Hi, we're building vehicles for accident work inside nuclear buildings, so that nobody has to walk in first. Two sites will take the first ones as soon as they run, and after that I expect five a year. We need a tethered tracked vehicle with an arm and a gripper. The operator sits outside and sees only what the vehicle shows him. It has to get through a 750 mm doorway, be no longer than 1,300 mm with the arm folded, climb 150 mm steps and 30 degree ramps, and do at least 0.25 m/s. If it dies in there, four people must be able to carry it out, so 160 kg is the limit.

On a level floor the arm handles 5 kg at full stretch. It should pick things up off the floor ahead, work up to 1.5 m high, and grip things up to 70 mm thick. If power goes, nothing may drop or roll away. After an emergency stop it stays dead until someone resets it at the console. Expect wet floors and up to 40 °C. The hull gets washed down afterwards. The sites' own fitters will repair it, so a dead motor, sensor or camera must swap without soldering.

The console and cable reel are already being built. You get a 16 mm umbilical with a keyed M30 x 1.5 plug: 230 V AC at up to 15 A, an RS-485 pair, two video lines, the stop loop and the reset. The reel can pull at up to 1.4 kN if the cable snags. A small sheet-metal and machining shop makes the vehicle. Its lathe takes 500 mm at most, and it has no thread grinder.

## Design

**What the brief loads**

Three cases size the vehicle: 5 kg at full stretch, the 30 degree ramp, and the nose being lifted onto a step. I budget 120 kg. The pieces as drawn add up to about 138 kg, so I calculate with 138.

**Getting over a 150 mm step**

The front axle is 152 mm above the floor, so a 150 mm edge meets the track almost square, and only the cleats' bite would lift it. A fixed, raised nose would solve that, but the vehicle would then be well over a metre long in every corner. I use two flippers on the front axle instead, 372 mm from axle to tip wheel. They swing from 45 degrees down to 90 up, and folded up they shorten the vehicle to about 940 mm.

Both flippers sit on one shaft. Lifting the nose with the payload out takes an estimated 290 Nm, and the drive is rated at 330. Each flipper is a pocketed 15.88 mm plate closed by a bonded lid, because the belt pulls 30 mm to one side of it and a closed box resists twisting.

The shaft is 612 mm long and the lathe takes 500. It is made as a 446 mm piece and a 226 mm piece that overlap by 60 mm in a socket, held by retaining compound and a 10 mm spring pin.

**Driving two tracks from a narrow hull**

The hull is 357 mm wide inside. Two 185 mm motors end to end on the axle line would need 370. The track motors therefore lie lengthwise, each with a 50:1 worm and a 13/26 chain. That gives 3,000 / 100 = 30 rpm, and on a 102 mm pitch radius 0.32 m/s.

The ramp asks 138 x 9.81 x sin 30° = 677 N, or 34 Nm a track, against 70 rated. The chain then pulls 70 / 0.0527 = 1.3 kN at rated torque.

Each gearmotor stands on a sled welded to the rear axle's nut plate. One screw through the stern moves axle, chain and motor together, so tensioning the track leaves the chain alone. Four road wheels a side ride on rocking bogies.

**An arm that holds itself up**

The links are 590, 270 and 290 mm. The shoulder is 612 mm up on a turret, so the fingers reach 612 + 1,150 = 1,762 mm. With the upper arm 10 degrees below level, the elbow is 510 mm above the floor and the 560 mm beyond it reaches down. Without a turret the operator would aim by skidding the tracks, and drag the tether each time.

The payload alone, in the middle of the jaw pads, puts 5 x 9.81 x 1.12 = 55 Nm on the shoulder. With the arm's own weight I estimate:

- Shoulder: 133 Nm, drive rated 150, peak 260.
- Elbow: 45 Nm, rated 50, peak 100.
- Wrist: 14 Nm, rated 20, peak 25.

All four large arm joints use a planetary gearmotor and a worm, because a worm resists being driven backwards. Shoulder, elbow, wrist and wrist roll also have spring brakes.

The elbow's worm drive sits in the root of the arm and works through a duplex chain inside the 63.5 mm tube. At the elbow itself its carrier would stand 75.5 mm off the axis, where the elbow head now has a radius of 36, just where the arm reaches past things.

If the vehicle drives the hand into something, slip clutches give way at 125 Nm in the elbow and 35 in the wrist. The elbow's drive shaft turns at 3.3 rpm under several kilonewtons, so it runs in bronze bushes.

**Grip**

A screw pulls a nut that works two cranks, and the fingers stay parallel on their links. The nut's 545 N gives 545 / 2 x 22 / 60 = 100 N a jaw. With rubber pads at a friction of 0.8 that holds 160 N, against 49 N of payload. Wet pads need 49 / 200 = 0.25, to be tested. The jaws open 80 mm.

**Making five a year**

At this volume no mould or casting pattern makes sense.

- **Hull:** 5052 sheet and plate, laser-cut, folded and TIG-welded into a tub, with bolted covers.
- **Arm, turret and flipper plates:** 6061, laser-cut, then pocketed and bored.
- **Wheels and housings:** turned 6061. Rear hubs and chain wheels are C45 steel, for their keys' reversing load.
- **Shafts:** 42CrMo4, or stainless in the forearm and hand and for the stub axles of road and tip wheels.
- **Worms:** case-hardened. Without a thread grinder, their flanks are lapped and polished. The throated bronze wheels are bought.
- **Tip wheels:** acetal, with bearings pressed in 0.1 mm tight. Acetal outgrows steel by about 0.0027 mm per degree on 28 mm, so before any creep they stay tight to 0.1 / 0.0027 = 37 degrees above a 20 °C shop.

**Power and stopping**

A 3,000 W supply turns 230 V into 24 V at 125 A, while all motor peaks together draw about 110 A. A separate 100 W supply feeds receiver, cameras, brakes and contactor, so the operator still sees after a stop. Two self-holding relays in the stop loop feed the contactor and all brakes, and only the console's reset pulls them in again.

The umbilical's pull goes through four M4 screws, a threaded ring and the stern sheet into a 9.53 mm bar, welded across the stern just below the connector.

**Cables through moving joints**

Slip rings would have to carry both the arm's power and its video. I accept ±170 degrees of turret swing instead, and lead three cables through a 30 mm hollow spindle that passes their plugs one at a time. At the elbow and wrist the cores lie in loose coils that wind and unwind. Ten keyed plugs on the tray's upturned front, and coded plugs in the arm, let every motor, sensor and camera unplug.

**Assembly and service**

The tub is welded and painted first. Then come the handles, sleds, axles and gearmotors, the flipper shaft, and wheels, tracks and flippers. The electrics tray is wired on the bench and drops in. The turret bearing is built on the deck plate and screwed down as a unit. The arm is built on the bench and pinned at the shoulder. Track tension is set from outside, with the rear wheel's disc off.

**Check against the brief**

- **Doorway, 750 mm:** met, 658 over the flipper bolts.
- **Length, 1,300 mm:** met, about 1,200 with flippers level, over the stern handles.
- **Mass, 160 kg:** met on paper at about 138, to be weighed. It is over my own budget of 120.
- **Carrying out by four:** weak at the bow. A bare hull would need slings, and at 40 + 25 = 65 °C nobody can hold it. The welded tub therefore has four handles, two at the bow and two at the stern. They are glass-filled polyamide, which carries little heat to the hand, and leave 112 x 40 mm for a glove. Each is screwed to a strip welded inside the sheet. That makes 138 / 4 = 35 kg a person on average, but more at the bow, since turret and arm stand near the front axle, so the bow pair's share has to be weighed. If the vehicle dies with its flippers forward, the bow pair must reach over them, which has to be tried.
- **Speed, 0.25 m/s:** met, 0.32.
- **Ramp and step:** torque is met. Grip needs a friction of tan 30° = 0.58, more than wet, smooth steel gives, so I must ask the sites what their ramps are made of. Grip and balance are to be tested. The belly clears only 42 mm under its screw heads.
- **5 kg at full stretch:** met on the estimated torques, but with little to spare at the elbow. Its bushes take about 2 Nm, so it needs 45 + 2 = 47 of 50, and forearm and hand must be weighed before release. With the arm out sideways, its 143 Nm about the turret's axis moves the centre of mass of 143 kg by 143 / (143 x 9.81) = 0.10 m, and the track's edge is at 0.25. Straight ahead the tipping edge is the front axle itself, so the flippers go down to the floor, at 12 degrees, and move that edge 364 mm forward. Balance is to be tested.
- **Floor, 1.5 m height and 70 mm grip:** met, with 560 mm of reach from 510 up, 1,762 mm and 80 mm.
- **Seeing:** met ahead, with one camera in the bow and one on the hand. Behind, only the hand's can look, with the turret turned, so backing out has to be tried.
- **Holding without power:** missed at the turret. Tracks, flippers, shoulder, elbow, wrist and roll have brakes. The turret relies on its worm, and the grip on its screw, whose thread needs a friction above 0.06. If the jaws slacken in a test, their motor must get a brake. The worms' 4.8 degree lead needs a friction above 0.08. To be tested. Greased, polished flanks can fall below that, which is why the wrist's motor has a brake too. With it the motor is 130 mm long and ends 5 mm short of the hand's tail plate. On a ramp the turret could still swing downhill, with up to 72 Nm from a stretched, loaded arm, or 72 / 60 = 1.2 Nm at its worm. Before release it must get a spring brake on the worm's free end, because its motor ends less than 10 mm from the hull's side. The worm's longer end, the brake's seat on the carrier and its leads have to be worked out, and the model doesn't have this brake. What the 100 W supply must give to the wrist's brake and then the turret's, beside all the others, has to be added up as well.
- **Stop and reset:** met in the circuit, as only the console's reset pulls the relays in again, and only with the contactor open. To be tested.
- **Umbilical:** the plug is met. The 15 A aren't shown: the motors' peaks take 110 x 24 / 230 = 11.5 A before losses and power factor, which the large supply's order must state. The pull is to be tested.
- **Water:** the hull has shaft seals and gaskets, to be tested. The covers of turret and arm have none, so both are wiped, not hosed, and wrapped while the hull is washed, which the sites have yet to accept.
- **40 °C:** not shown. Heat takes 20 x 0.0027 = 0.05 mm of the tip wheels' 0.1, and creep takes more, so an aged wheel must be tried hot. The hull runs about 25 degrees above the room, and the air inside is warmer still, so supplies and boards must be chosen for more than 65 °C and a climb's 1,100 W. The large supply gives full power for seconds only. To be tested.
- **Repair without soldering:** met, as every motor, sensor and camera has a plug.
- **Five a year in this shop:** met, with worm wheels bought in and no turned piece over 446 mm.

Other trade-offs: on a 30 degree ramp a stretched, loaded arm asks 143 x sin 30° = 72 Nm of a turret rated at 50, so it is folded for climbing. The elbow's last 17 degrees need the wrist turned down. Nothing is hardened against radiation, and how long boards and cameras last in a strong field must be tested, at a dose rate I have to ask the sites for.

design.py (build123d, millimetres) builds the pieces and their assembly, and ends with product, the parts list, where each made piece names the folder of its shop programs. Part 1 of 6:

FILE: design.py
"""Tethered tracked manipulator vehicle: two tracks, a pair of flippers and a five-axis arm with a gripper.

x points to the vehicle's right, y forward, z up; the origin lies on the floor under the front axle.
Round pieces stand along their own z, with their keyway and a tooth gap on their own +x.
"""
import math
from collections import defaultdict, namedtuple
from contextlib import contextmanager
from functools import cache

from build123d import *


# ---------------------------------------------------------------- standard parts
PITCH = {3: 0.5, 4: 0.7, 5: 0.8, 6: 1.0, 8: 1.25, 10: 1.5}
CLEARANCE = {3: 3.4, 4: 4.5, 5: 5.5, 6: 6.6, 8: 9.0, 10: 11.0}
KEY_SIZE = {3: 2.5, 4: 3, 5: 4, 6: 5, 8: 6, 10: 8}
CAP_HEAD = {3: 5.5, 4: 7, 5: 8.5, 6: 10, 8: 13, 10: 16}
BUTTON_HEAD = {3: 5.7, 4: 7.6, 5: 9.5, 6: 10.5, 8: 14}
SUNK_HEAD = 2.24  # times the thread, ISO 10642
# Every screw and nut without a lock of its own is set with a sealing thread-locker
STANDARD = {"Cap screw": "ISO4762", "Button screw": "ISO7380", "Sunk screw": "ISO10642", "Hex bolt": "ISO4017", "Set screw": "ISO4026"}
BEARINGS = {"6001": (12, 28, 8), "6007": (35, 62, 14), "6205": (25, 52, 15), "6805": (25, 37, 7), "6900": (10, 22, 6),
            "7001": (12, 28, 8), "7002": (15, 32, 9), "7004": (20, 42, 12), "7202": (15, 35, 11), "32010": (50, 80, 20)}
FLIPPER_BAR = 41.275  # bright bar, 1 5/8 inch
KEYS = {25: (8, 7, 4), 30: (8, 7, 4), 35: (10, 8, 5), FLIPPER_BAR: (12, 8, 5), 45: (10, 8, 5)}  # DIN 6885: width, height, depth in the shaft; the hollow 45 takes a smaller key, to spare its wall
HUB_KEYWAY = 3.3
Clip = namedtuple("Clip", "groove width thick radial")
SHAFT_CLIPS = {10: Clip(9.6, 1.1, 1.0, 1.8), 25: Clip(23.9, 1.3, 1.2, 2.4), 35: Clip(33, 1.6, 1.5, 3.9)}  # DIN 471
BORE_CLIPS = {28: Clip(29.4, 1.3, 1.2, 2.9), 37: Clip(39, 1.6, 1.5, 3.6), 52: Clip(55, 2.15, 2, 4.7), 62: Clip(65, 2.15, 2, 5.5)}  # DIN 472
SHIM_BORES = {"7202": 25, "7001": 20}  # DIN 988 rings that lie on these bearings' outer rings
LOCKNUTS = {17: (1, 28, 5), 45: (1.5, 65, 13)}  # KM 3 and KMK 9: pitch, outside, height
Chain = namedtuple("Chain", "pitch roller inside plate high tooth rows")  # ISO 606; rows: how far each lies from the chain's middle
CHAIN_08B, CHAIN_12B = Chain(12.7, 8.51, 7.75, 1.5, 11.8, 7.2, (0,)), Chain(19.05, 12.07, 11.68, 1.8, 16.1, 11.1, (0,))
CHAIN_06B = Chain(9.525, 6.35, 5.72, 1.2, 8.2, 5.2, (-5.12, 5.12))
Sensor = namedtuple("Sensor", "outside high circle screw screw_length seat")
SENSORS = {40: Sensor(84, 16, 74, 4, 16, 10), 35: Sensor(84, 16, 74, 4, 16, 10), 25: Sensor(56, 12, 47, 3, 12, 7.5)}  # hollow-shaft potentiometers with two limit switches
SLIP = 0.02  # comes off a shaft where a hub slides on
PILOT = 0.12  # comes off a spigot that centres a flange
LEAD_IN = 0.5  # chamfer at the mouth of a milled seat or a reamed hole
DOWEL_D = 8
PRESS, LIGHT_PRESS, ROTOR_GRIP = 0.03, 0.02, 0.08  # interference of pins, bushes and large bearings; of smaller bearings; of a sensor's slit hub
ACETAL_PRESS = 0.1  # interference of a bearing in acetal, which grows ten times as much as steel with warmth
SHAFT_FLOAT, WORM_SHIM = 0.3, 0.5  # end play between two bearings that both lie against a shoulder; the shim, picked at fitting, that leaves a worm's bearings none
PIN_GRIP = 0.04  # a spring pin, as it is drawn, is this much larger than its hole

# ---------------------------------------------------------------- tracks: HTD 20M belts with cleats; T20 belts on the flippers, which bend round 15 teeth or more
BELT_PITCH, BELT_CORD, BELT_BACK, LUG_HIGH, LUG_WIDE, CLEAT_HIGH = 20, 2.16, 4.8, 8.4, 12, 9
GROOVE_WIDE, GROOVE_DEEP, RIB_WIDE = 13.6, 9, 6  # a rib inside the flipper belt keeps it on its wheels
T20_CORD, T20_BACK, T20_HIGH, T20_TIP, T20_FLANK, T20_CLEAT = 1.425, 3, 5, 6.5, 20, 10  # DIN 7721
T20_GROOVE_DEEP, T20_GROOVE_R, T20_GROOVE_FLANK = 7.25, 4.05, 25  # the standard's flanks, over a round floor
FRONT_TEETH, REAR_TEETH, TIP_TEETH, TRACK_TEETH, FLIPPER_TEETH = 44, 32, 20, 98, 70
FRONT_R, REAR_R = (teeth * BELT_PITCH / math.tau - BELT_CORD for teeth in (FRONT_TEETH, REAR_TEETH))
SPROCKET_R, TIP_R = (teeth * BELT_PITCH / math.tau - T20_CORD for teeth in (FRONT_TEETH, TIP_TEETH))
TREAD = BELT_BACK + CLEAT_HIGH
FRONT_Z, REAR_Z, WHEELBASE = FRONT_R + TREAD, REAR_R + TREAD, 597.5
TRACK_X, TRACK_WIDE, LUG_ROW = 192, 60, 32  # the lugs take the inner 32; the road wheels run outside them
TRACK_SLOPE = math.degrees(math.atan2(FRONT_Z - REAR_Z, WHEELBASE))
WHEEL_X, WHEEL_WIDE, WHEEL_FLANGE, RIM = 188, 65, 3, 13
WHEEL_FACE = WHEEL_X + WHEEL_WIDE
DISC_D, DISC_T, HUB_CAP_D = 209, 3.04, 66  # the disc guides the belt by the whole height of its back

# ---------------------------------------------------------------- hull
HULL_X, SIDE_T, FLOOR_T, FLOOR_BEND = 185, 6.35, 3.04, 4
INNER_X = HULL_X - SIDE_T
SIDE_POCKET_DEEP, SIDE_BAYS = 3.8, [(-140, 72, 298, 404), (-228, 108, 226, 284), (-228, -76, 76, 212), (-520, -424, 76, 284), (-640, -534, 186, 284)]  # inside, to save weight
BELLY_Z, SILL_Z, DECK_Z = 46, 310, 445
NOSE_Y, STEP_Y, TAIL_Y = 125, -168, -712
DECK_PLATE_T, DECK_PLATE_TOP, DECK_PLATE_BACK = 9.53, 431, STEP_Y + 4
TUB_TOP = DECK_PLATE_TOP - DECK_PLATE_T
TUB_RIM = TUB_TOP - 2.1  # the deck plate lies on the bulkheads, and a foam seal fills the gap over the walls
TUB = [(NOSE_Y, TUB_RIM), (NOSE_Y, 150), (45, BELLY_Z), (-680, BELLY_Z), (TAIL_Y, 72), (TAIL_Y, 148), (-647, SILL_Z)]  # bow and belly
FLOOR_Z = BELLY_Z + FLOOR_T
BULKHEAD_T, BULKHEAD_HIGH, BULKHEAD_Y, BULKHEAD_SCREWS = 12.7, 100, (-155, 88), (-130, -45, 45, 130)
BED_T, SLED_GAP = 12.7, 3  # plates under the gearmotors; those of the tracks slide clear of the floor
BED_Z, SLED_Z = FLOOR_Z + BED_T, FLOOR_Z + SLED_GAP + BED_T
DECK_POCKET_X, DECK_POCKET_HALF, DECK_POCKET_DEEP = (112, 195), 100, 6
COVER_T, COVER_BEND = 1.9, 2
HOOD_X, HOOD_FRONT, HOOD_HIGH = 210, 130, 133
HATCH_HALF, HATCH_DOWN = 150, 65  # a hand reaches the turret's drive through the hood's back
GASKET_T, GASKET_HIGH, FLANGE_GASKET_T, GASKET_SQUEEZE = 1, 22, 0.5, 0.2
COVER_GAP, FLANGE_GAP = (thickness * (1 - GASKET_SQUEEZE) for thickness in (GASKET_T, FLANGE_GASKET_T))
STERN_SEAL_T, STERN_SEAL_WIDE, HOOD_SEAL_T, DECK_SEAL_T, SEAL_WIDE, FOAM_SQUEEZE = 2.5, 10, 5, 3, 5, 1.3
COVER_X, COVER_TOP_Y, COVER_SLOPE, COVER_HEM_Z = HULL_X + COVER_GAP + COVER_T, -602, 20, 288
COVER_SCREWS = [(-205 - k * 100, SILL_Z - GASKET_HIGH / 2) for k in range(5)]
STOP_AT = (50, -522)
INLET_X, INLET_Z, UMBILICAL_D = -68, 250, 16
INLET_FLANGE, INLET_CIRCLE, INLET_RING, INLET_HOLE = 42, 45, 56, 28  # the base connector
INLET_FLANGE_T, INLET_NOSE, INLET_NOSE_LONG, INLET_BACK, INLET_PLUG_END = 3, 30, 14, 22, 56
ANCHOR_T, ANCHOR_WIDE, EARTH_AT = 9.53, 36, (-104, 22)  # a rib inside the stern, under the connector
CAMERA_Z, CAMERA_D, CAMERA_CIRCLE, CAMERA_FLANGE = 250, 50, 64, 76  # driving camera in the bow
HANDLE_X, HANDLE_SCREWS, HANDLE_HIGH, HANDLE_WIDE, HANDLE_SEAT = 101, 132, 56, 22, 14.5
HANDLE_RISE, HANDLE_DROP, HANDLE_STRIP = 48, 75, 16  # the handles lie above the bow camera's view, and below the umbilical's plug
HANDLE_SPOTS = [(k * HANDLE_SCREWS / 2, 0) for k in (-1, 1)]

# ---------------------------------------------------------------- track drives
HOUSING_X, HOUSING_D, HOUSING_LONG, HOUSING_FLANGE, HOUSING_BOLTS, TAKE_UP = 152, 70, 62, 126, 102, 6
HOUSING_SPOTS = [(HOUSING_BOLTS / 2 * math.cos(math.radians(a)), HOUSING_BOLTS / 2 * math.sin(math.radians(a))) for a in (60, 120, 240, 300)]
AXLE_FLANGE = 132  # with its gasket it covers the side plate's slots by 3 at either end of the take-up
NUT_PLATE_T, NUT_PLATE_TAIL = 15.88, 63
PULL_SCREWS = [(side * (INNER_X - NUT_PLATE_T / 2), TAIL_Y, REAR_Z) for side in (-1, 1)]
AXLE_X, AXLE_HUB, AXLE_KEY, AXLE_BEARINGS, SLEEVE_LONG = 105, 42, 36, (158, 190), 11
REAR_HUB_X = AXLE_BEARINGS[1] + BEARINGS["6205"][2] + SLEEVE_LONG
REAR_HUB_D, REAR_HUB_BOLTS, REAR_WEB = 40, 58, 6
SMALL_TEETH, LARGE_TEETH, TRACK_LINKS, FLIPPER_LINKS = 13, 26, 42, 34
JACK_SCREWS, JACK_T, JACK_HIGH = 28, 24, 12.5
Gearbox = namedtuple("Gearbox", "long high wide axis worm motor_d motor_long shoulder hub key lug")
TRACK_BOX = Gearbox(100, 120, 72, 50, 40, 86, 185, 38, 28, 22, 46)
FLIPPER_BOX = Gearbox(144, 178, 103, 106, -63, 80, 165, 58, 55, 50, 58)  # size 63, which bears 230 N m behind a first stage; its worm lies under the output
FOOT_T, FOOT_EDGE, FLIPPER_JACK_Y = 12, 17, -8
TRACK_BOX_X = AXLE_X + AXLE_HUB - TRACK_BOX.hub - TRACK_BOX.shoulder

# ---------------------------------------------------------------- road wheels and bogies
ROAD_D, ROAD_WIDE, ROAD_PITCH, ROAD_MIDDLE, ROAD_X = 82, 26, 90.5, -325.5, 225  # the inner wheels stay 2 apart when both bogies lift them
ROAD_Z = TREAD + ROAD_D / 2
BOGIE_T, BOGIE_FACE, BOGIE_PIVOT, BOGIE_Z, BOGIE_STOP, BOGIE_SWING = 7.94, 221, 108, 104, 22, 4
BOGIE_AXLES = [(k * ROAD_PITCH - BOGIE_PIVOT, ROAD_Z - BOGIE_Z) for k in (0.5, 1.5)]
BRACKET_T, BRACKET_ROOT, BRACKET_Z, BRACKET_BOLTS = 25.4, 36, 190, 40
STOP_PIN_D, STOP_PIN_LONG, STOP_PIN_DEEP, PIVOT_LONG, PIVOT_DEEP = 8, 28, 17, 25, 5
BUSH_D, BUSH_FLANGE, BUSH_LONG, BUSH_RELIEF = 18, 30, 17.3, 1.6
WHEEL_SPACER, STUB_THREAD = 10, 19
STUB_SHANK = 2 * BEARINGS["6001"][2] + WHEEL_SPACER + BOGIE_T - 1

# ---------------------------------------------------------------- flippers
FLIPPER_LONG, FLIPPER_ANGLE, FLIPPER_T, FLIPPER_X, FLIPPER_ROOT_R, TIP_D = 372, -7.25, 15.88, 299, 100, 110  # at this length the 1400 belt is taut
FLIPPER_LID_T, FLIPPER_SKIN, FLIPPER_RIM, FLIPPER_RIB, FLIPPER_LID_SCREWS = 1.52, 2.5, 7, 5, (15, 110, 205, 295)  # plate and lid close to a box
FLIPPER_FACE, TIP_SEAT = FLIPPER_X + FLIPPER_LID_T + FLIPPER_T, BOGIE_T - FLIPPER_LID_T  # the stub axle grips as much here as on a bogie
FLIPPER_HUB_END = FLIPPER_FACE + 1
TIP_THROW, TIP_BUSH_D, TIP_FLANGE_D, TIP_FLANGE_T = 4, 25, 40, 3  # an eccentric moves the tip wheel its throw either way
FLIPPER_BELT_X, FLIPPER_BELT_WIDE, FLIPPER_WHEEL_WIDE = 260, 35, 43
FLIPPER_HUB_BOLTS, FRONT_WHEEL_BOLTS = 72, 98
CARTRIDGE_X, CARTRIDGE_D, CARTRIDGE_BEARING, CARTRIDGE_END, HULL_FLOAT = 160, 86, 171, 194, 2
FRONT_BEARINGS, FLIPPER_HUB_X, FLIPPER_SHAFT_END = (200, 237), 251, 306
FLIPPER_BAR_END, CHAIN_WHEEL_HUB, CHAIN_WHEEL_LONG, CHAIN_WHEEL_KEY = 140, 60, 70, 63
SOCKET_D, SOCKET_LONG, SOCKET_PLAY, SOCKET_PIN_D, SHAFT_HOLLOW = 30, 60, 0.04, 10, 190  # joint of the flipper shaft and its left end
CHAIN_WHEEL_X = FLIPPER_BOX.shoulder + CHAIN_12B.tooth

# ---------------------------------------------------------------- worm stages
Worm = namedtuple("Worm", "module pitch_d thread neck collar_d collar_at tail tail_at head head_at shaft half scallop back bolt bolts dowels dowel_long flange_screw flange_length spigot pin pin_long")
LARGE_WORM = Worm(2, 24, 17, 18.5, 26.5, 27, "7202", 36, "7004", 41, 10, 29, 64, 35, 8, (-38, -2, 34), (-20, 16), 65, 5, 12, 5, 4, 18)
SMALL_WORM = Worm(1.5, 18, 11, 13.8, 20, 19, "7001", 27, "7002", 29, 8, 22, 41, 29, 6, (-28, -2, 24), (-15, 11), 50, 3, 10, 2, 3, 14)
WORM_GRIP = 0.01  # journals k5, as their rings turn under the load
SLOT_PLAY, SLOT_FLOAT = 0.1, 1.5  # of the motor's pin in the worm's slot: across, and to its round floor
PRESSURE_ANGLE, BACKLASH = 20, 0.1  # backlash times the module
WormWheel = namedtuple("WormWheel", "worm teeth face bore hub long")
WORM_WHEELS = {"turret": WormWheel(LARGE_WORM, 60, 20, 45, 60, 48.5), "shoulder": WormWheel(LARGE_WORM, 60, 20, 35, 52, 50),
               "elbow": WormWheel(SMALL_WORM, 50, 14, 25, 38, 27.5), "wrist": WormWheel(SMALL_WORM, 40, 12, 25, 38, 27)}
SlipHub = namedtuple("SlipHub", "torque cone waist spring spring_high nut nut_high")  # N m; the cone's two diameters; disc springs; adjusting nut
SLIP_HUBS = {"elbow": SlipHub(125, 58, 52, 66, 5, 58, 7), "wrist": SlipHub(35, 46, 41, 54, 3, 50, 5)}  # they slip a quarter or more above the drive's peak
WRIST_SET_SCREW = 17.5
MOTOR_LONG = {"turret": 115, "shoulder": 148, "elbow": 130, "wrist": 130}

# ---------------------------------------------------------------- turret
TURRET_Y, TURNTABLE_D, TURNTABLE_T, TURNTABLE_Z = -35, 450, 12.7, 458
TURRET_FLOOR = TURNTABLE_Z + TURNTABLE_T
REGISTER_D, REGISTER_BOLTS, HOUSING_TOP, HOUSING_FOOT, HOUSING_FOOT_BOLTS = 120, 160, 446, 372, 95
GEAR_PLATE_T, SPINDLE_FLANGE, SPINDLE_BOLTS, SPINDLE_BORE, SPINDLE_FOOT = 9.53, 110, 86, 30, 284
GEAR_PLATE_Z = HOUSING_FOOT - GEAR_PLATE_T
FOOT_DOWEL_D, FOOT_DOWEL_LONG, FOOT_DOWEL_DEEP = 6, 20, 11
TURRET_SWING, TURRET_STOP_R = 170, 80  # two pins on this radius meet 4 degrees past the limit switches
SPINDLE_CABLES, BUNG_T, BUNG_SLIT = {5: (-8, 4), 4: (8, 4), 9: (0, -3)}, 5, 0.5
SENSOR_BRACKET_DROP, SENSOR_BRACKET_SCREWS = 58, [(-84, -20), (-84, 20)]
TOWER_X, TOWER_Y, TOWER_TOP, SKIN_T, SKIN_BEND = 185, (-82, 112), 680, 0.91, 1.5
REAR_BOX_X, REAR_BOX_Y, REAR_BOX_TOP, REAR_BOX_NOTCH = 134, -172, 595, -118
CHEEK_X, CHEEK_T, CHEEK_SCREWS = 58, 15.88, (-60, 15, 90)
CHEEK_FACE = CHEEK_X + CHEEK_T
CHEEK_DOWELS = (-42, 70)  # bring the two bearing seats into line
CHEEK_WAY_D, CHEEK_WAY_BACK, CHEEK_WAY_HIGH = 18, 62, 16  # the cable way passes an M12 plug
TOWER_POSTS, REAR_BOX_POSTS, POST_D = [(172, -55), (172, 97)], [(-55, -150), (55, -150)], 12.7
SHOULDER_Y, SHOULDER_Z, SHOULDER_SWING = 40, 612, (-10, 150)  # degrees above level; at -10 the fingers reach 50 below the floor
SHOULDER_STOP_R, SHOULDER_STOP_D, SHOULDER_STOP_LONG, STOP_GROOVE_DEEP, OVERRUN = 52, 10, 24, 5.5, 1.5  # the stop lies this many degrees past the limit switches

# ---------------------------------------------------------------- arm
SHOULDER_ANGLE, ELBOW_BEND, WRIST_ANGLE = 49, 65, 14
UPPER_LONG, FORE_LONG, HAND_LONG = 590, 270, 290
ROOT_X, ROOT_T, ROOT_HALF, ROOT_LONG, WRAP_T, WRAP_BEND = 55, 9.53, 86.5, 280, 1.52, 3
ROOT_INNER = ROOT_X - ROOT_T
ROOT = [(ROOT_LONG, ROOT_HALF), (-25, ROOT_HALF), (-60, 50), (-60, -50), (-25, -ROOT_HALF), (ROOT_LONG, -ROOT_HALF)]
ROOT_SCREWS, NECK_SCREWS, NECK_T, HUB_BOLTS = (0, 125, 250), (-72, -46, 46, 72), 9.53, 58
NECK_BAR_T, NECK_BAR, NECK_BOLTS, SHIM_T = 12.7, (36, 84), (-20, 20), 1.52  # shims between neck plate and bars set the elbow chain's slack
NECK_BAR_AT, NECK_BOLT_Z = ROOT_LONG - 2 - NECK_T - SHIM_T - NECK_BAR_T, sum(NECK_BAR) / 2
TUBE, TUBE_WALL, HEAD_D, HEAD_X, HEAD_BEARING = 63.5, 3.175, 72, 48, 29
ARM_TEETH, ARM_LINKS, ARM_SPROCKET_X, ARM_SPROCKET_LONG, ARM_CHAIN_X, ARM_CHAIN_ROOM = 15, 98, -3, 32, 13.5, 28
ELBOW_DRIVE_AT = UPPER_LONG - (ARM_LINKS - ARM_TEETH) / 2 * CHAIN_06B.pitch
DRIVE_JOURNAL, DRIVE_BUSH_D, DRIVE_BUSH_LONG, DRIVE_BUSH_DEEP = 20, 26, 9.5, 7.5  # the elbow's drive shaft runs in two greased bronze bushes
DRIVE_BUSH_PRESS, DRIVE_PLAY = 0.05, 0.07  # pressing a bush in takes up nearly half of its journal's play
ROOT_STRIP_AT = (95, -45)
FORE_X, FORE_T, FORE_R, FORE_POCKET, FORE_FLOOR, FORE_LID_T = 50, 19.05, 36, 24, 7, 1.21
FORE_SCREWS = [(a, b) for a in (15, FORE_LONG / 2, FORE_LONG - 15) for b in (-29.5, 29.5)]
HEX, ELBOW_CLOCK, LOOM_BORE, LOOM_X, COIL_R = 19, 60, 11, 10, 20
HAND_X, HAND_T, HAND_HALF, HAND_TAIL, HAND_NOSE = 48, 7.94, 71, -185, 100
HAND_INNER = HAND_X - HAND_T
HAND_EDGE = [(HAND_TAIL, HAND_HALF), (60, HAND_HALF), (HAND_NOSE, 44)]
HAND_SCREWS, TAIL_T, TAIL_SCREWS, NOSE_SCREWS = (-160, -60, 40), 7.94, (-45, 45), [(74, -32), (90, 0), (74, 32)]
HAND_STRIP_AT = (-105, -20)
NOSE_BACK, NOSE_HALF, ROLL_BEARINGS, ROLL_COLLAR, ROLL_MOTOR_LONG = 64, 43.5, (69, 90), 2.5, 106
ROLL_GEAR_Y, ROLL_TEETH, PINION_TEETH, PINION_ANGLE, ROLL_PLATE_T = 38.5, 50, 20, -72, 3.04  # module 1; the grip motor's flange passes the wrist's wheel by 2.5
ROLL_GEAR_LONG, ROLL_GEAR_FACE, ROLL_GEAR_BORE, ROLL_SET_AT, ROLL_SET_DEEP = 12.5, 6, 23, 4, 2
PINION_OUT, PINION_PIN_D, PINION_PIN_AT = 3.5, 2, 2.8
PINION_AT = tuple((ROLL_TEETH + PINION_TEETH) / 2 * f(math.radians(PINION_ANGLE)) for f in (math.cos, math.sin))
ROLL_PILLARS, ROLL_PLATE_Y = [(-10, -37), (31, -37)], 35
HAND_CAMERA_D, HAND_CAMERA_Y, HAND_CAMERA_LONG, HAND_CAMERA_Z, CAMERA_CLAMP_Y, CLAMP_T = 25, -188, 170, 108, -120, 15.88
HAND_CAMERA_LEAD, HAND_CAMERA_LEAD_X = HAND_CAMERA_Y + 26, 5  # the lead rises beside the wrist's motor

# ---------------------------------------------------------------- gripper
FLANGE_Y, FLANGE_D, FLANGE_BOLTS, FLANGE_T, FLANGE_DOWEL_D = 107, 50, 40, 6, 4
PALM_T, PALM_END, LINK_T, LINK_LONG, LINK_R, LINK_ANGLE, LINK_GAP, PIN_D = 15.88, 154, 4.76, 60, 7, 26, 0.3, 6
INNER_PIVOT, OUTER_PIVOT = (132, 22), (124, 44)
JAW_DROP, JAW_OPENING, CRANK_ANGLE, GRIP_LEAD, NUT_D = 17.3, 80, 16, 2, 16
JAW_LONG = HAND_LONG - INNER_PIVOT[0] - LINK_LONG * math.cos(math.radians(LINK_ANGLE))
PAD_T, PAD_PROUD, PAD_LONG, PAD_LIP = 3, 1, 58, 3  # rubber pads lie in the jaws

# ---------------------------------------------------------------- electrics
TRAY_Z, TRAY_T, TRAY_X, TRAY_Y, TRAY_BEND = 250, 2.28, 170, (-625, -210), 2.5
TRAY_POSTS = [(-155, -250), (155, -250), (-30, -605), (60, -605)]
BOARD_T, BOARD_Z, BOARD_EDGE = 1.6, TRAY_Z - TRAY_T + 8, 5
Board = namedtuple("Board", "wide long at")
BOARDS = {"Amplifier board": Board(104, 130, [(-112, -330), (112, -330), (0, -330)]), "Receiver board": Board(140, 100, [(-90, -465)]),
          "Brake board": Board(110, 100, [(42, -465)])}
Case = namedtuple("Case", "at size screws")
CASES = {"Power supply": Case((0, -377), (107, 326, 41), [(x, y) for x in (-36, 36) for y in (-48, 120)]),
         "Control supply": Case((-115, -440), (97, 129, 30), [(0, -45), (0, 35)]), "Shunt regulator": Case((115, -335), (70, 129, 30), [(-12, -45), (-12, 35)])}
CONTACTOR_AT, FUSE_BLOCK_AT, ENTRY_STRIP_AT = (132, -465), (105, -572), (INLET_X, -560)
TRAY_HOLES, TRAY_NOTCH_HALF, TRAY_NOTCH_Y = [(22, -582), (-135, -575)], 20, -603
CONTACTOR_HOLES, FUSE_BLOCK_HOLES, FUSE_BLOCK_HIGH = [(0, -36), (0, 36)], [(-49, 0), (49, 0)], 30
PLUGS = {"Amplifier board": {"supply": (-24, -54), "command": (22, -56), "motors": (0, 55)},
         "Receiver board": {"supply": (-40, -40), "line": (30, -40), "sensors": (-57, 10), "brakes": (60, 10), **{f"amplifier {k}": (36 * k - 30, 40) for k in range(3)}},
         "Brake board": {"supply": (-32, -42), "command": (-46, 12), "brakes": (0, 42), "stop": (-8, -42), "contactor": (24, -42), "remote": (-46, -22)}}
Strip = namedtuple("Strip", "long wide high screw")
ENTRY_STRIP, ARM_STRIP = Strip(54, 66, 50, 4), Strip(42, 24, 14, 3)  # terminals on a 35 rail, EN 60715; two rows of twelve ways at 3.5
FUSE_HOLDER, FUSE_HOLDER_X = (17.5, 78, 65), 12
ARM_PLUG, ARM_PLUG_NOSE, ARM_PLUG_SPOTS = (13.6, 11.6, 10), (12, 8, 6), [(14 * i, 6 * j) for i in (-1, 0, 1) for j in (-1, 1)]
Connector = namedtuple("Connector", "nose nose_long flange back back_long nut plug_d plug_long")  # the nose's thread has a pitch of 1, the back's of 1.5
M12, M23 = Connector(12, 10, 18, 16, 12, 19, 16, 44), Connector(23, 12, 30, 25, 16, 30, 27, 52)  # IEC 61076-2-101 and -111; M23 circular connector
CONNECTORS = {"Track": (M23, "M23 power, 6 poles, 630 V 30 A"), "Loom": (M23, "M23 signal, 19 poles, 150 V 10 A"),
              "Motor": (M12, "M12 L-coded, 5 poles, 63 V 16 A"), "Signal": (M12, "M12 A-coded, 5 poles, 60 V 4 A")}
PANEL_X, PANEL_HIGH, SOCKET_Z, SOCKET_FLANGE_T, NUT_T = 160, 58, 288, 4, 4
Lead = namedtuple("Lead", "x d connector")
FIELD_CABLES = {"left track": Lead(-112, 11, "Track"), "turret": Lead(-82, 5, "Motor"), "bow camera": Lead(-56, 5, "Signal"), "shoulder": Lead(-29, 5, "Motor"),
                "flippers": Lead(-3, 8, "Motor"), "arm": Lead(28, 9, "Loom"), "shoulder sensor": Lead(58, 4, "Signal"), "turret sensor": Lead(83, 4, "Signal"),
                "right track": Lead(113, 11, "Track"), "flipper sensor": Lead(144, 4, "Signal")}


# ---------------------------------------------------------------- features that many pieces share
LOW, HIGH = (Align.CENTER, Align.CENTER, Align.MIN), (Align.CENTER, Align.CENTER, Align.MAX)
OVER = Rot(180, 0, 0)  # turns a round piece end for end and keeps its keyway


def polar(radius, angle):
    return radius * math.cos(math.radians(angle)), radius * math.sin(math.radians(angle))


def circle_of(diameter, count, start=0):
    return [polar(diameter / 2, start + k * 360 / count) for k in range(count)]


def frame(origin, x, z):
    return Plane(origin, x_dir=x, z_dir=z).location


def on_top(spots, z):
    return [Pos(x, y, z) for x, y in spots]


def from_below(spots, z=0):
    return [Pos(x, y, z) * OVER for x, y in spots]


def facing(point, way):
    return Plane(point, z_dir=way).location


def outline(points, radius=0):
    """A polygon whose corners are rounded by radius, or by a third number in the point."""
    points = points if sum(a[0] * b[1] - a[1] * b[0] for a, b in zip(points, points[1:] + points[:1])) > 0 else points[::-1]
    face = Face(Wire.make_polygon([p[:2] for p in points]))
    for p in points:
        if r := p[2] if len(p) > 2 else radius:
            face = face.fillet_2d(r, [face.vertices().sort_by_distance(p[:2])[0]])
    return face


def lever(a, radius_a, b, radius_b):
    """Two circles and the tangents between them."""
    way = math.degrees(math.atan2(b[1] - a[1], b[0] - a[0]))
    side = math.degrees(math.acos((radius_a - radius_b) / math.dist(a, b)))
    near, far = (lambda turn: Vector(a) + polar(radius_a, way + turn)), (lambda turn: Vector(b) + polar(radius_b, way + turn))
    return Face(Wire([Edge.make_three_point_arc(near(side), near(180), near(-side)), Edge.make_line(near(-side), far(-side)),
                      Edge.make_three_point_arc(far(-side), far(0), far(side)), Edge.make_line(far(side), near(side))]))


def half_section(outside, inside=0, start=0, edge=0.5):
    """Steps of a turned piece as (diameter, z where it ends), outside and inside; corners that lead a part in are chamfered."""
    inside = inside if isinstance(inside, list) else [(inside, outside[-1][1])]
    run = lambda steps: [(d / 2, z) for (d, end), begin in zip(steps, [start] + [s[1] for s in steps]) for z in (begin, end)]
    corners, points = run(outside) + run(inside)[::-1], []
    for a, b, c in zip(corners[-1:] + corners, corners, corners[1:] + corners[:1]):
        before, after = math.dist(a, b), math.dist(b, c)
        convex = (b[0] - a[0]) * (c[1] - b[1]) - (b[1] - a[1]) * (c[0] - b[0]) > 0
        if convex and b[0] > 0 and min(before, after) >= 3.2 * edge > 0:
            points += [tuple(v + (w - v) * edge / length for v, w in zip(b, other)) for other, length in ((a, before), (c, after))]
        else:
            points.append(b)
    return Face(Wire.make_polygon([(r, 0, z) for r, z in points]))


def drill(d, places, depth):
    """Holes that run in from each place, against its z."""
    with Locations(*places):
        Cylinder(d / 2, depth, align=HIGH, mode=Mode.SUBTRACT)


def bore(d, places, depth):
    """Holes with a lead-in, for what is pressed or pushed in."""
    drill(d, places, depth)
    with Locations(*places):
        Cone(d / 2, d / 2 + LEAD_IN, LEAD_IN, align=HIGH, mode=Mode.SUBTRACT)


def tap(m, places, depth):
    """Blind threads, drilled three pitches deeper."""
    drill(m, places, depth)
    drill(round(m - PITCH[m] + 0.01, 1), places, depth + 3 * PITCH[m])


def countersink(m, places, depth):
    drill(CLEARANCE[m], places, depth)
    with Locations(*places):
        Cone(m / 2, SUNK_HEAD * m / 2, (SUNK_HEAD - 1) * m / 2, align=HIGH, mode=Mode.SUBTRACT)


def keyseat(d, middle, length):
    width, _, depth = KEYS[d]
    extrude(Plane((d / 2 - depth, 0, middle), x_dir=(0, 0, 1), z_dir=(1, 0, 0)) * lever(((width - length) / 2, 0), width / 2, ((length - width) / 2, 0), width / 2),
            amount=depth + 1, dir=(1, 0, 0), mode=Mode.SUBTRACT)


def keyway(d):
    Box(d / 2 + HUB_KEYWAY, KEYS[d][0] + SLIP, 400, align=(Align.MIN, Align.CENTER, Align.CENTER), mode=Mode.SUBTRACT)


def pocket(face, top, depth):
    extrude(Pos(0, 0, top) * face, amount=depth, dir=(0, 0, -1), mode=Mode.SUBTRACT)


def window(left, right, low, high):
    return outline([(left, low), (right, low), (right, high), (left, high)], 10)


def plate(face, thickness, z=0):
    extrude(Pos(0, 0, z) * face, amount=thickness, dir=(0, 0, 1))


def ring(outside, inside):
    return Face(Wire.make_circle(outside / 2), [Wire.make_circle(inside / 2)])


def hexagon_outline(across):
    return outline(circle_of(across / math.cos(math.pi / 6), 6))


def beside(points, distance):
    """The open line that runs at a distance to the left of this one."""
    ways = [(Vector(b) - Vector(a)).normalized() for a, b in zip(points, points[1:])]
    lefts = [Vector(-w.Y, w.X) for w in ways]
    return [tuple(Vector(p) + (a + b) * (distance / (1 + a.dot(b))))[:2] for p, a, b in zip(points, lefts[:1] + lefts, lefts + lefts[-1:])]


def folded(points, thickness, radius):
    """Section of a sheet that lies to the left of a line, with this inner radius at each fold."""
    other = beside(points, thickness)
    turns = [(b[0] - a[0]) * (c[1] - b[1]) - (b[1] - a[1]) * (c[0] - b[0]) for a, b, c in zip(points, points[1:], points[2:])]
    near = [0] + [radius + thickness * (t > 0) for t in turns] + [0]
    far = [0] + [radius + thickness * (t < 0) for t in turns] + [0]
    return outline([(*p, r) for p, r in zip(points, near)] + [(*p, r) for p, r in zip(other, far)][::-1])


def flange(a, b, thickness, radius, points, angle=90):
    """Folds a flange down from the edge a to b of a top that lies under z = 0, on the edge's left. points: along the edge, and out from the fold."""
    edge, length = frame((*a, 0), Vector(b) - Vector(a), (0, 0, 1)), math.dist(a, b)
    fold = edge * Pos(0, 0, -radius - thickness)
    revolve(edge * Face(Wire.make_polygon([(0, 0, 0), (length, 0, 0), (length, 0, -thickness), (0, 0, -thickness)])),
            Axis(fold.position, -fold.x_axis.direction), angle)
    leaf = fold * Rot(-angle, 0, 0) * Pos(0, 0, radius)
    extrude(leaf * outline(points), amount=thickness, dir=leaf.z_axis.direction)


def gear_outline(module, teeth):
    """Involute teeth; one stands on +x."""
    pitch = module * teeth / 2
    base, tip, root = pitch * math.cos(math.radians(PRESSURE_ANGLE)), pitch + module, pitch - 1.25 * module
    involute = lambda r: math.tan(a := math.acos(min(base / r, 1))) - a
    half = lambda r: math.degrees((math.pi / 2 - BACKLASH) * module / 2 / pitch + involute(pitch) - involute(r))
    foot, edges = max(base, root), []
    for k in range(teeth):
        flank = lambda r, side, n=k: polar(r, n * 360 / teeth + side * half(r))
        gap = [flank(foot, 1)] + [flank(root, 1), flank(root, -1, k + 1)] * (root < foot) + [flank(foot, -1, k + 1)]
        edges += [Edge.make_three_point_arc(flank(foot, -1), flank(pitch, -1), flank(tip, -1)), Edge.make_line(flank(tip, -1), flank(tip, 1)),
                  Edge.make_three_point_arc(flank(tip, 1), flank(pitch, 1), flank(foot, 1)), *(Edge.make_line(p, q) for p, q in zip(gap, gap[1:]))]
    return Face(Wire(edges))


def chain_radius(chain, teeth):
    return chain.pitch / 2 / math.sin(math.pi / teeth)


def sprocket_outline(chain, teeth):
    """Roller seats, with flanks struck from the next roller; a seat lies on +x."""
    step, seat, edges = 360 / teeth, chain.roller / 2 + 0.1, []
    reach = chain.pitch - seat
    rise = math.degrees(math.asin(0.45 * chain.roller / reach))
    for k in range(teeth):
        here, there = (Vector(polar(chain_radius(chain, teeth), n * step)) for n in (k, k + 1))
        chord = (k + 0.5) * step + 90
        up = [there + polar(reach, chord + 180 + rise * f) for f in (0, 0.5, 1)]
        down = [here + polar(reach, chord - rise * f) for f in (1, 0.5, 0)]
        edges += [Edge.make_three_point_arc(here + polar(seat, chord - step + 180), here + polar(seat, k * step + 180), up[0]),
                  Edge.make_three_point_arc(*up), Edge.make_line(up[-1], down[0]), Edge.make_three_point_arc(*down)]
    return Face(Wire(edges))


def belt_groove(radius):
    return lever((radius - GROOVE_DEEP + GROOVE_WIDE / 2, 0), GROOVE_WIDE / 2, (radius + GROOVE_WIDE / 2, 0), GROOVE_WIDE / 2)


def t20_groove(radius):
    centre, mouth = radius - T20_GROOVE_DEEP + T20_GROOVE_R, radius + 6
    return lever((centre, 0), T20_GROOVE_R, (mouth, 0), T20_GROOVE_R + (mouth - centre) * math.sin(math.radians(T20_GROOVE_FLANK)))


def belt_grooves(groove, teeth, z, width):
    extrude([Pos(0, 0, z) * Rot(0, 0, k * 360 / teeth) * groove for k in range(teeth)], amount=width, dir=(0, 0, 1), mode=Mode.SUBTRACT)


def round_the_loop(teeth, radii, span, count, first=180):
    """Places of a belt's lugs or a chain's rollers, x outward, round a wheel at the origin and one at x = span; one lies at the angle first
    on the near wheel. Also gives the angle of one on the far wheel."""
    lean = math.degrees(math.asin((radii[1] - radii[0]) / span))
    near, far = (180 - 2 * lean) / 360 * teeth[0], (180 + 2 * lean) / 360 * teeth[1]
    run, places, angle = (count - near - far) / 2, [], None
    spot = lambda wheel, a: Vector(wheel * span, 0) + polar(radii[wheel], a)
    for k in range(count):
        s = ((first - 90 - lean) / 360 * teeth[0] + k) % count
        if s < near:
            point = spot(0, a := 90 + lean + s * 360 / teeth[0])
        elif s < near + run:
            point = spot(0, a := 270 - lean) + (spot(1, a) - spot(0, a)) * ((s - near) / run)
        elif s < near + run + far:
            point = spot(1, a := 270 - lean + (s - near - run) * 360 / teeth[1])
            angle = a
        else:
            point = spot(1, a := 90 + lean) + (spot(0, a) - spot(1, a)) * ((s - near - run - far) / run)
        places.append(Pos(point) * Rot(0, 0, a))
    return places, angle


def chain_span(chain, teeth, links):
    free = links - sum(teeth) / 2
    return chain.pitch / 4 * (free + math.sqrt(free ** 2 - 8 * ((teeth[0] - teeth[1]) / math.tau) ** 2))


TRACK_SPAN, FLIPPER_SPAN = chain_span(CHAIN_08B, (LARGE_TEETH, SMALL_TEETH), TRACK_LINKS), chain_span(CHAIN_12B, (LARGE_TEETH, SMALL_TEETH), FLIPPER_LINKS)
TRACK_BOX_Z, FLIPPER_BOX_Z = SLED_Z + TRACK_BOX.axis, BED_Z + FLIPPER_BOX.axis
TRACK_CHAIN_ANGLE = math.degrees(math.asin((TRACK_BOX_Z - REAR_Z) / TRACK_SPAN))
FLIPPER_CHAIN_ANGLE = 180 + math.degrees(math.asin((FRONT_Z - FLIPPER_BOX_Z) / FLIPPER_SPAN))
TRACK_BOX_Y, FLIPPER_BOX_Y = polar(TRACK_SPAN, TRACK_CHAIN_ANGLE)[0] - WHEELBASE, polar(FLIPPER_SPAN, FLIPPER_CHAIN_ANGLE)[0]
ChainRun = namedtuple("ChainRun", "chain teeth links span first")
# Each chain breaks at about seven times its rated pull or more: track 1.3 of 17.8 kN, flippers 4.2 of 28.9 kN, elbow 2.2 of 16.9 kN
CHAIN_RUNS = {"track": ChainRun(CHAIN_08B, (LARGE_TEETH, SMALL_TEETH), TRACK_LINKS, TRACK_SPAN, TRACK_SLOPE - TRACK_CHAIN_ANGLE + 180),
              "flipper": ChainRun(CHAIN_12B, (LARGE_TEETH, SMALL_TEETH), FLIPPER_LINKS, FLIPPER_SPAN, FLIPPER_ANGLE - FLIPPER_CHAIN_ANGLE + 360),
              "elbow": ChainRun(CHAIN_06B, (ARM_TEETH, ARM_TEETH), ARM_LINKS, UPPER_LONG - ELBOW_DRIVE_AT, 180 - ELBOW_BEND + ELBOW_CLOCK)}


def rollers(name):
    run = CHAIN_RUNS[name]
    return round_the_loop(run.teeth, [chain_radius(run.chain, z) for z in run.teeth], run.span, run.links, run.first)


def flipper_lugs():
    return round_the_loop((FRONT_TEETH, TIP_TEETH), (SPROCKET_R, TIP_R), FLIPPER_LONG, FLIPPER_TEETH)


def worm_distance(wheel):
    return (wheel.worm.module * wheel.teeth + wheel.worm.pitch_d) / 2


def carrier_bolts(worm, distance=0):
    """Where a worm carrier's screws lie; x runs from the wheel's axis, at that distance, through the worm's."""
    return [(distance + worm.back - worm.bolt - 2, y) for y in worm.bolts]


def carrier_dowels(worm, distance=0):
    return [(carrier_bolts(worm, distance)[0][0], y) for y in worm.dowels]


def motor_face(worm):
    return worm.head_at + BEARINGS[worm.head][2] + worm.spigot


def flange_spots(worm):
    return [(x * (worm.half - worm.flange_screw / 2 - 3), y * (worm.half - worm.flange_screw / 2 - 3)) for x in (-1, 1) for y in (-1, 1)]


def feet(box, x=0, y=0, way=1):
    """A gearmotor's screws lie clear of its sprocket and motor, so that a key reaches them from above; way 1 points the motor forward."""
    return [(x + k * aside, y + way * ahead) for aside, ahead in ((box.wide / 2 + 11, box.lug), (25, -box.long / 2 - FOOT_EDGE)) for k in (-1, 1)]


def board_holes(name, x=0, y=0):
    return [(x + i * (BOARDS[name].wide / 2 - BOARD_EDGE), y + j * (BOARDS[name].long / 2 - BOARD_EDGE)) for i in (-1, 1) for j in (-1, 1)]


def strip_holes(strip, x=0, y=0):
    return [(x + i * (strip.long / 2 + strip.screw + 1), y) for i in (-1, 1)]


def sensor_holes(bore, x=0, y=0):
    return [(x + i * SENSORS[bore].circle / 2, y) for i in (-1, 1)]


def bracket_bolts(way):
    return circle_of(BRACKET_BOLTS, 3, 90 - 90 * way)


STERN = (Vector(0, *TUB[-1]) - Vector(0, *TUB[-2])).normalized()
INLET = frame(Vector(INLET_X, *TUB[-2]) + STERN * ((INLET_Z - TUB[-2][1]) / STERN.Z), (1, 0, 0), (0, -STERN.Z, STERN.Y))
ANCHOR, INLET_SPOTS = INLET * frame((-INLET_X, -INLET_RING / 2 - 1, -FLOOR_T), (1, 0, 0), (0, 1, 0)), circle_of(INLET_CIRCLE, 4, 45)
BOW_CAMERA, CAMERA_SPOTS = frame((0, NOSE_Y, CAMERA_Z), (1, 0, 0), (0, 1, 0)), circle_of(CAMERA_CIRCLE, 4, 45)
HANDLES = [(side, base * Pos(side * HANDLE_X - x, y, 0)) for base, x, y in ((BOW_CAMERA, 0, -HANDLE_RISE), (INLET, INLET_X, -HANDLE_DROP)) for side in (-1, 1)]
ROOT_ENTRY = facing((Vector(*ROOT[1], LOOM_X) + Vector(*ROOT[2], LOOM_X)) / 2, (ROOT[2][1] - ROOT[1][1], ROOT[1][0] - ROOT[2][0], 0)) * Pos(0, 0, WRAP_T)


# ---------------------------------------------------------------- hull
def make_hull_side(hand):
    """x forward and y up, as in the vehicle; its inner face lies on z = 0, and hand -1 is the left one. It stays solid round the housings and from floor to sill behind the bogies."""
    with BuildPart() as side:
        with BuildSketch():
            add(outline([TUB[0], *[(*p, FLOOR_BEND + FLOOR_T) for p in TUB[1:-1]], TUB[-1], (DECK_PLATE_BACK, SILL_Z, 2), (DECK_PLATE_BACK, TUB_RIM)]))
            with Locations((-WHEELBASE, REAR_Z)):  # the rear axle slides to tension the track
                SlotCenterToCenter(2 * TAKE_UP, HOUSING_D + 0.6, mode=Mode.SUBTRACT)
                with Locations(*HOUSING_SPOTS):
                    SlotCenterToCenter(2 * TAKE_UP, CLEARANCE[8], mode=Mode.SUBTRACT)
        extrude(amount=SIDE_T)
        bore(CARTRIDGE_D, on_top([(0, FRONT_Z)], SIDE_T) + from_below([(0, FRONT_Z)]), SIDE_T)
        drill(6, on_top([(y, FRONT_Z + z) for y, z in circle_of(HOUSING_BOLTS, 4, 45)], SIDE_T), SIDE_T)
        drill(CLEARANCE[8], on_top([(ROAD_MIDDLE + way * BRACKET_ROOT + y, BRACKET_Z + z) for way in (-1, 1) for y, z in bracket_bolts(way)], SIDE_T), SIDE_T)
        drill(5, on_top(COVER_SCREWS, SIDE_T), SIDE_T)
        for bay in SIDE_BAYS:
            pocket(window(*bay), SIDE_POCKET_DEEP, SIDE_POCKET_DEEP)
        if hand < 0:
            mirror(about=Plane.XY, mode=Mode.REPLACE)
    return side.part


def make_side_plate():
    return make_hull_side(1)


def make_left_side_plate():
    return make_hull_side(-1)


def make_floor():
    """Bow, belly and stern in one folded sheet."""
    with BuildPart() as floor:
        extrude(Plane.YZ * folded(TUB[::-1], FLOOR_T, FLOOR_BEND), amount=INNER_X, both=True)
        drill(CLEARANCE[5], from_below(TRAY_POSTS, BELLY_Z), FLOOR_T)
        drill(INLET_HOLE, [INLET], FLOOR_T)
        drill(CLEARANCE[4], [INLET * Pos(p) for p in INLET_SPOTS], FLOOR_T)
        drill(CLEARANCE[8], [facing(p, (0, -1, 0)) for p in PULL_SCREWS], FLOOR_T)
        drill(CAMERA_D + 0.6, [BOW_CAMERA], FLOOR_T)
        drill(CLEARANCE[4], [BOW_CAMERA * Pos(p) for p in CAMERA_SPOTS], FLOOR_T)
        drill(CLEARANCE[8], [at * Pos(p) for _, at in HANDLES for p in HANDLE_SPOTS], FLOOR_T)
    return floor.part


SLED_SCREWS = feet(TRACK_BOX, TRACK_BOX_X, TRACK_BOX_Y)
SLED_FRONT = TRACK_BOX_Y + TRACK_BOX.lug + FOOT_EDGE


def make_track_motor_bed():
    """Welded to a nut plate, so that the gearmotor goes with the rear axle and tensioning the track leaves the chain as it is. x and y as on the vehicle's right."""
    (inner, lug), _, (left, toe), (right, _) = SLED_SCREWS
    wall, rear, step = INNER_X - NUT_PLATE_T, toe - FOOT_EDGE, toe + 28  # the chain's lower run passes behind the step
    with BuildPart() as bed:
        plate(outline([(wall, SLED_FRONT), (inner - 14, SLED_FRONT, 6), (inner - 14, lug - FOOT_EDGE, 6), (left - 14, rear, 6), (right + 14, rear, 6), (right + 14, step, 6), (wall, step)]), BED_T)
        pocket(outline([(left - 2, lug - FOOT_EDGE), (left + 4, toe + FOOT_EDGE), (right - 4, toe + FOOT_EDGE), (right - 4, step + 18), (wall - 20, step + 18), (wall - 20, lug - FOOT_EDGE)], 6), BED_T, BED_T)
        drill(10, on_top(SLED_SCREWS, BED_T), BED_T)
    return bed.part


def make_flipper_motor_bed():
    """Lies on the floor from side plate to side plate, and leads the chain's pull into them."""
    spots = feet(FLIPPER_BOX, 0, FLIPPER_BOX_Y, -1)
    rear, toe = spots[0][1], spots[-1][1]
    with BuildPart() as bed:
        plate(outline([(-INNER_X, rear - FOOT_EDGE), (INNER_X, rear - FOOT_EDGE), (INNER_X, FLIPPER_JACK_Y + 12), (-INNER_X, FLIPPER_JACK_Y + 12)]), BED_T)
        for left, right, front in ((-165, -52, toe + FOOT_EDGE), (-36, 36, toe - FOOT_EDGE), (52, 165, toe + FOOT_EDGE)):
            pocket(window(left, right, rear + FOOT_EDGE, front), BED_T, BED_T)
        drill(10, on_top(spots, BED_T), BED_T)
        drill(6, on_top([(k * JACK_SCREWS / 2, FLIPPER_JACK_Y) for k in (-1, 1)], BED_T), BED_T)
    return bed.part


def make_anchor_bar():
    """Welded across the stern and to both sides, square to the stern; takes the umbilical's pull, 1.4 kN at the most, and the earth screw. x as in the vehicle, y inward."""
    with BuildPart() as bar:
        plate(outline([(-INNER_X, 0), (INNER_X, 0), (INNER_X, ANCHOR_WIDE), (-INNER_X, ANCHOR_WIDE)]), ANCHOR_T, -ANCHOR_T)
        drill(6, on_top([EARTH_AT], 0), ANCHOR_T)
    return bar.part


def make_handle_strip():
    """Welded all round, inside bow or stern and to a side plate, behind a handle. Its threads are blind, so that no water passes them, and the closed weld stops what creeps behind the sheet; z runs inward."""
    half, high = INNER_X - HANDLE_X, HANDLE_STRIP / 2
    with BuildPart() as strip:
        plate(outline([(half, high), (-half, high), (-half, -high), (half, -high)]), BULKHEAD_T)
        tap(8, from_below(HANDLE_SPOTS), 8)
    return strip.part


def make_flat_ring(outside, inside, thickness, hole, spots):
    with BuildPart() as flat:
        plate(ring(outside, inside), thickness)
        drill(hole, on_top(spots, thickness), thickness)
    return flat.part

def make_camera_ring():
    """Gives the bow camera's screws their thread, so that it is changed from outside."""
    return make_flat_ring(CAMERA_FLANGE + 4, CAMERA_D + 0.6, SIDE_T, 4, CAMERA_SPOTS)


def make_camera_gasket():
    return make_flat_ring(CAMERA_FLANGE, CAMERA_D + 0.6, FLANGE_GASKET_T, CLEARANCE[4], CAMERA_SPOTS)


def make_inlet_ring():
    """Gives the base connector's screws their thread, and spreads the umbilical's pull."""
    return make_flat_ring(INLET_RING, INLET_HOLE, SIDE_T, 4, INLET_SPOTS)


def inlet_flange(thickness):
    half = INLET_FLANGE / 2
    plate(outline([(half, half), (-half, half), (-half, -half), (half, -half)], 4), thickness)
    drill(CLEARANCE[4], on_top(INLET_SPOTS, thickness), thickness)


def make_inlet_gasket():
    with BuildPart() as gasket:
        inlet_flange(FLANGE_GASKET_T)
        drill(INLET_HOLE, [OVER], FLANGE_GASKET_T)
    return gasket.part


def make_axle_gasket():
    return make_flat_ring(AXLE_FLANGE, HOUSING_D + 0.6, FLANGE_GASKET_T, CLEARANCE[8], HOUSING_SPOTS)


def make_flipper_gasket():
    return make_flat_ring(HOUSING_FLANGE, CARTRIDGE_D + 0.6, FLANGE_GASKET_T, CLEARANCE[6], circle_of(HOUSING_BOLTS, 4, 45))


def make_bulkhead():
    """Arched cross member under the turret; its top edge lies on y = 0."""
    foot, crown = INNER_X - 30, -42
    with BuildPart() as bulkhead:
        plate(outline([(INNER_X, 0), (-INNER_X, 0), (-INNER_X, -BULKHEAD_HIGH), (-foot, -BULKHEAD_HIGH), (25 - foot, crown, 30), (foot - 25, crown, 30),
                       (foot, -BULKHEAD_HIGH), (INNER_X, -BULKHEAD_HIGH)]), BULKHEAD_T)
        tap(6, [facing((x, 0, BULKHEAD_T / 2), (0, 1, 0)) for x in BULKHEAD_SCREWS], 14)
    return bulkhead.part


def make_deck_plate():
    """Round the turret's axis."""
    x, front, rear = HOOD_X - COVER_T - 0.5, HOOD_FRONT - COVER_T - 0.5 - TURRET_Y, DECK_PLATE_BACK - TURRET_Y
    with BuildPart() as deck:
        plate(outline([(x, rear), (x, front), (-x, front), (-x, rear)], 5), DECK_PLATE_T)
        bore(REGISTER_D, [Pos(0, 0, DECK_PLATE_T)], DECK_PLATE_T)  # H7 register
        for side in (-1, 1):
            pocket(window(*(side * x for x in DECK_POCKET_X), -DECK_POCKET_HALF, DECK_POCKET_HALF), DECK_PLATE_T, DECK_POCKET_DEEP)
        drill(8, on_top(circle_of(REGISTER_BOLTS, 8, 22.5), DECK_PLATE_T), DECK_PLATE_T)
        drill(CLEARANCE[6], on_top([(x, y - TURRET_Y) for x in BULKHEAD_SCREWS for y in BULKHEAD_Y], DECK_PLATE_T), DECK_PLATE_T)
    return deck.part


def wall(length, depth, start, end):
    """Outline of a cover's wall that reaches past both ends of its fold to close the corners."""
    return [(-start, 0), (length + end, 0), (length + end, depth), (-start, depth)]


def make_hood():
    """The wider front part of the hull, round the turret's axis. Its corners are welded and ground flush"""
    fold = COVER_BEND + COVER_T
    x, front, rear = HOOD_X - fold, HOOD_FRONT - TURRET_Y - fold, STEP_Y - TURRET_Y + fold
    corners, depth, reach = [(-x, front), (x, front), (x, rear), (-x, rear)], HOOD_HIGH - fold, COVER_BEND - 0.2
    hatch = [(x + HATCH_HALF, depth), (x + HATCH_HALF, HATCH_DOWN - fold, 10), (x - HATCH_HALF, HATCH_DOWN - fold, 10), (x - HATCH_HALF, depth)]
    with BuildPart() as hood:
        plate(outline(corners), COVER_T, -COVER_T)
        for a, b in zip(corners, corners[1:] + corners[:1]):
            *first, last_corner = wall(math.dist(a, b), depth, reach, reach)
            flange(a, b, COVER_T, COVER_BEND, first + hatch * (a[1] == b[1] == rear) + [last_corner])
        drill(SPINDLE_FLANGE + 2, [Pos()], COVER_T)
        drill(CLEARANCE[5], on_top(circle_of(REGISTER_BOLTS, 4, 45), 0), COVER_T)
        drill(DOWEL_D + 0.5, [Pos(0, TURRET_STOP_R)], COVER_T)
    return hood.part


def make_rear_cover():
    """Deck, sides and upper stern; y as in the vehicle. Its corners are welded and ground flush"""
    fold, turn = COVER_BEND + COVER_T, 90 - COVER_SLOPE
    x, front, rear = COVER_X - fold, STEP_Y - 0.3, COVER_TOP_Y + fold * math.tan(math.radians(turn / 2))
    depth, length = DECK_Z - COVER_HEM_Z - fold, front - rear
    past = lambda down: rear - COVER_TOP_Y + (down + fold) * math.tan(math.radians(COVER_SLOPE)) - COVER_T - 0.4
    with BuildPart() as cover:
        plate(outline([(-x, front), (x, front), (x, rear), (-x, rear)]), COVER_T, -COVER_T)
        flange((x, front), (x, rear), COVER_T, COVER_BEND, [(0, 0), (length + past(0), 0), (length + past(depth), depth), (0, depth)])
        flange((-x, rear), (-x, front), COVER_T, COVER_BEND, [(-past(0), 0), (length, 0), (length, depth), (-past(depth), depth)])
        flange((x, rear), (-x, rear), COVER_T, COVER_BEND, wall(2 * x, 154, COVER_BEND - 0.2, COVER_BEND - 0.2), turn)
        drill(22.5, on_top([STOP_AT], 0), COVER_T)  # 22 mm panel device, IEC 60947-5-1
        drill(CLEARANCE[5] + 0.5, [facing((COVER_X, y, z - DECK_Z), (1, 0, 0)) for y, z in COVER_SCREWS], 2 * COVER_X)
    return cover.part
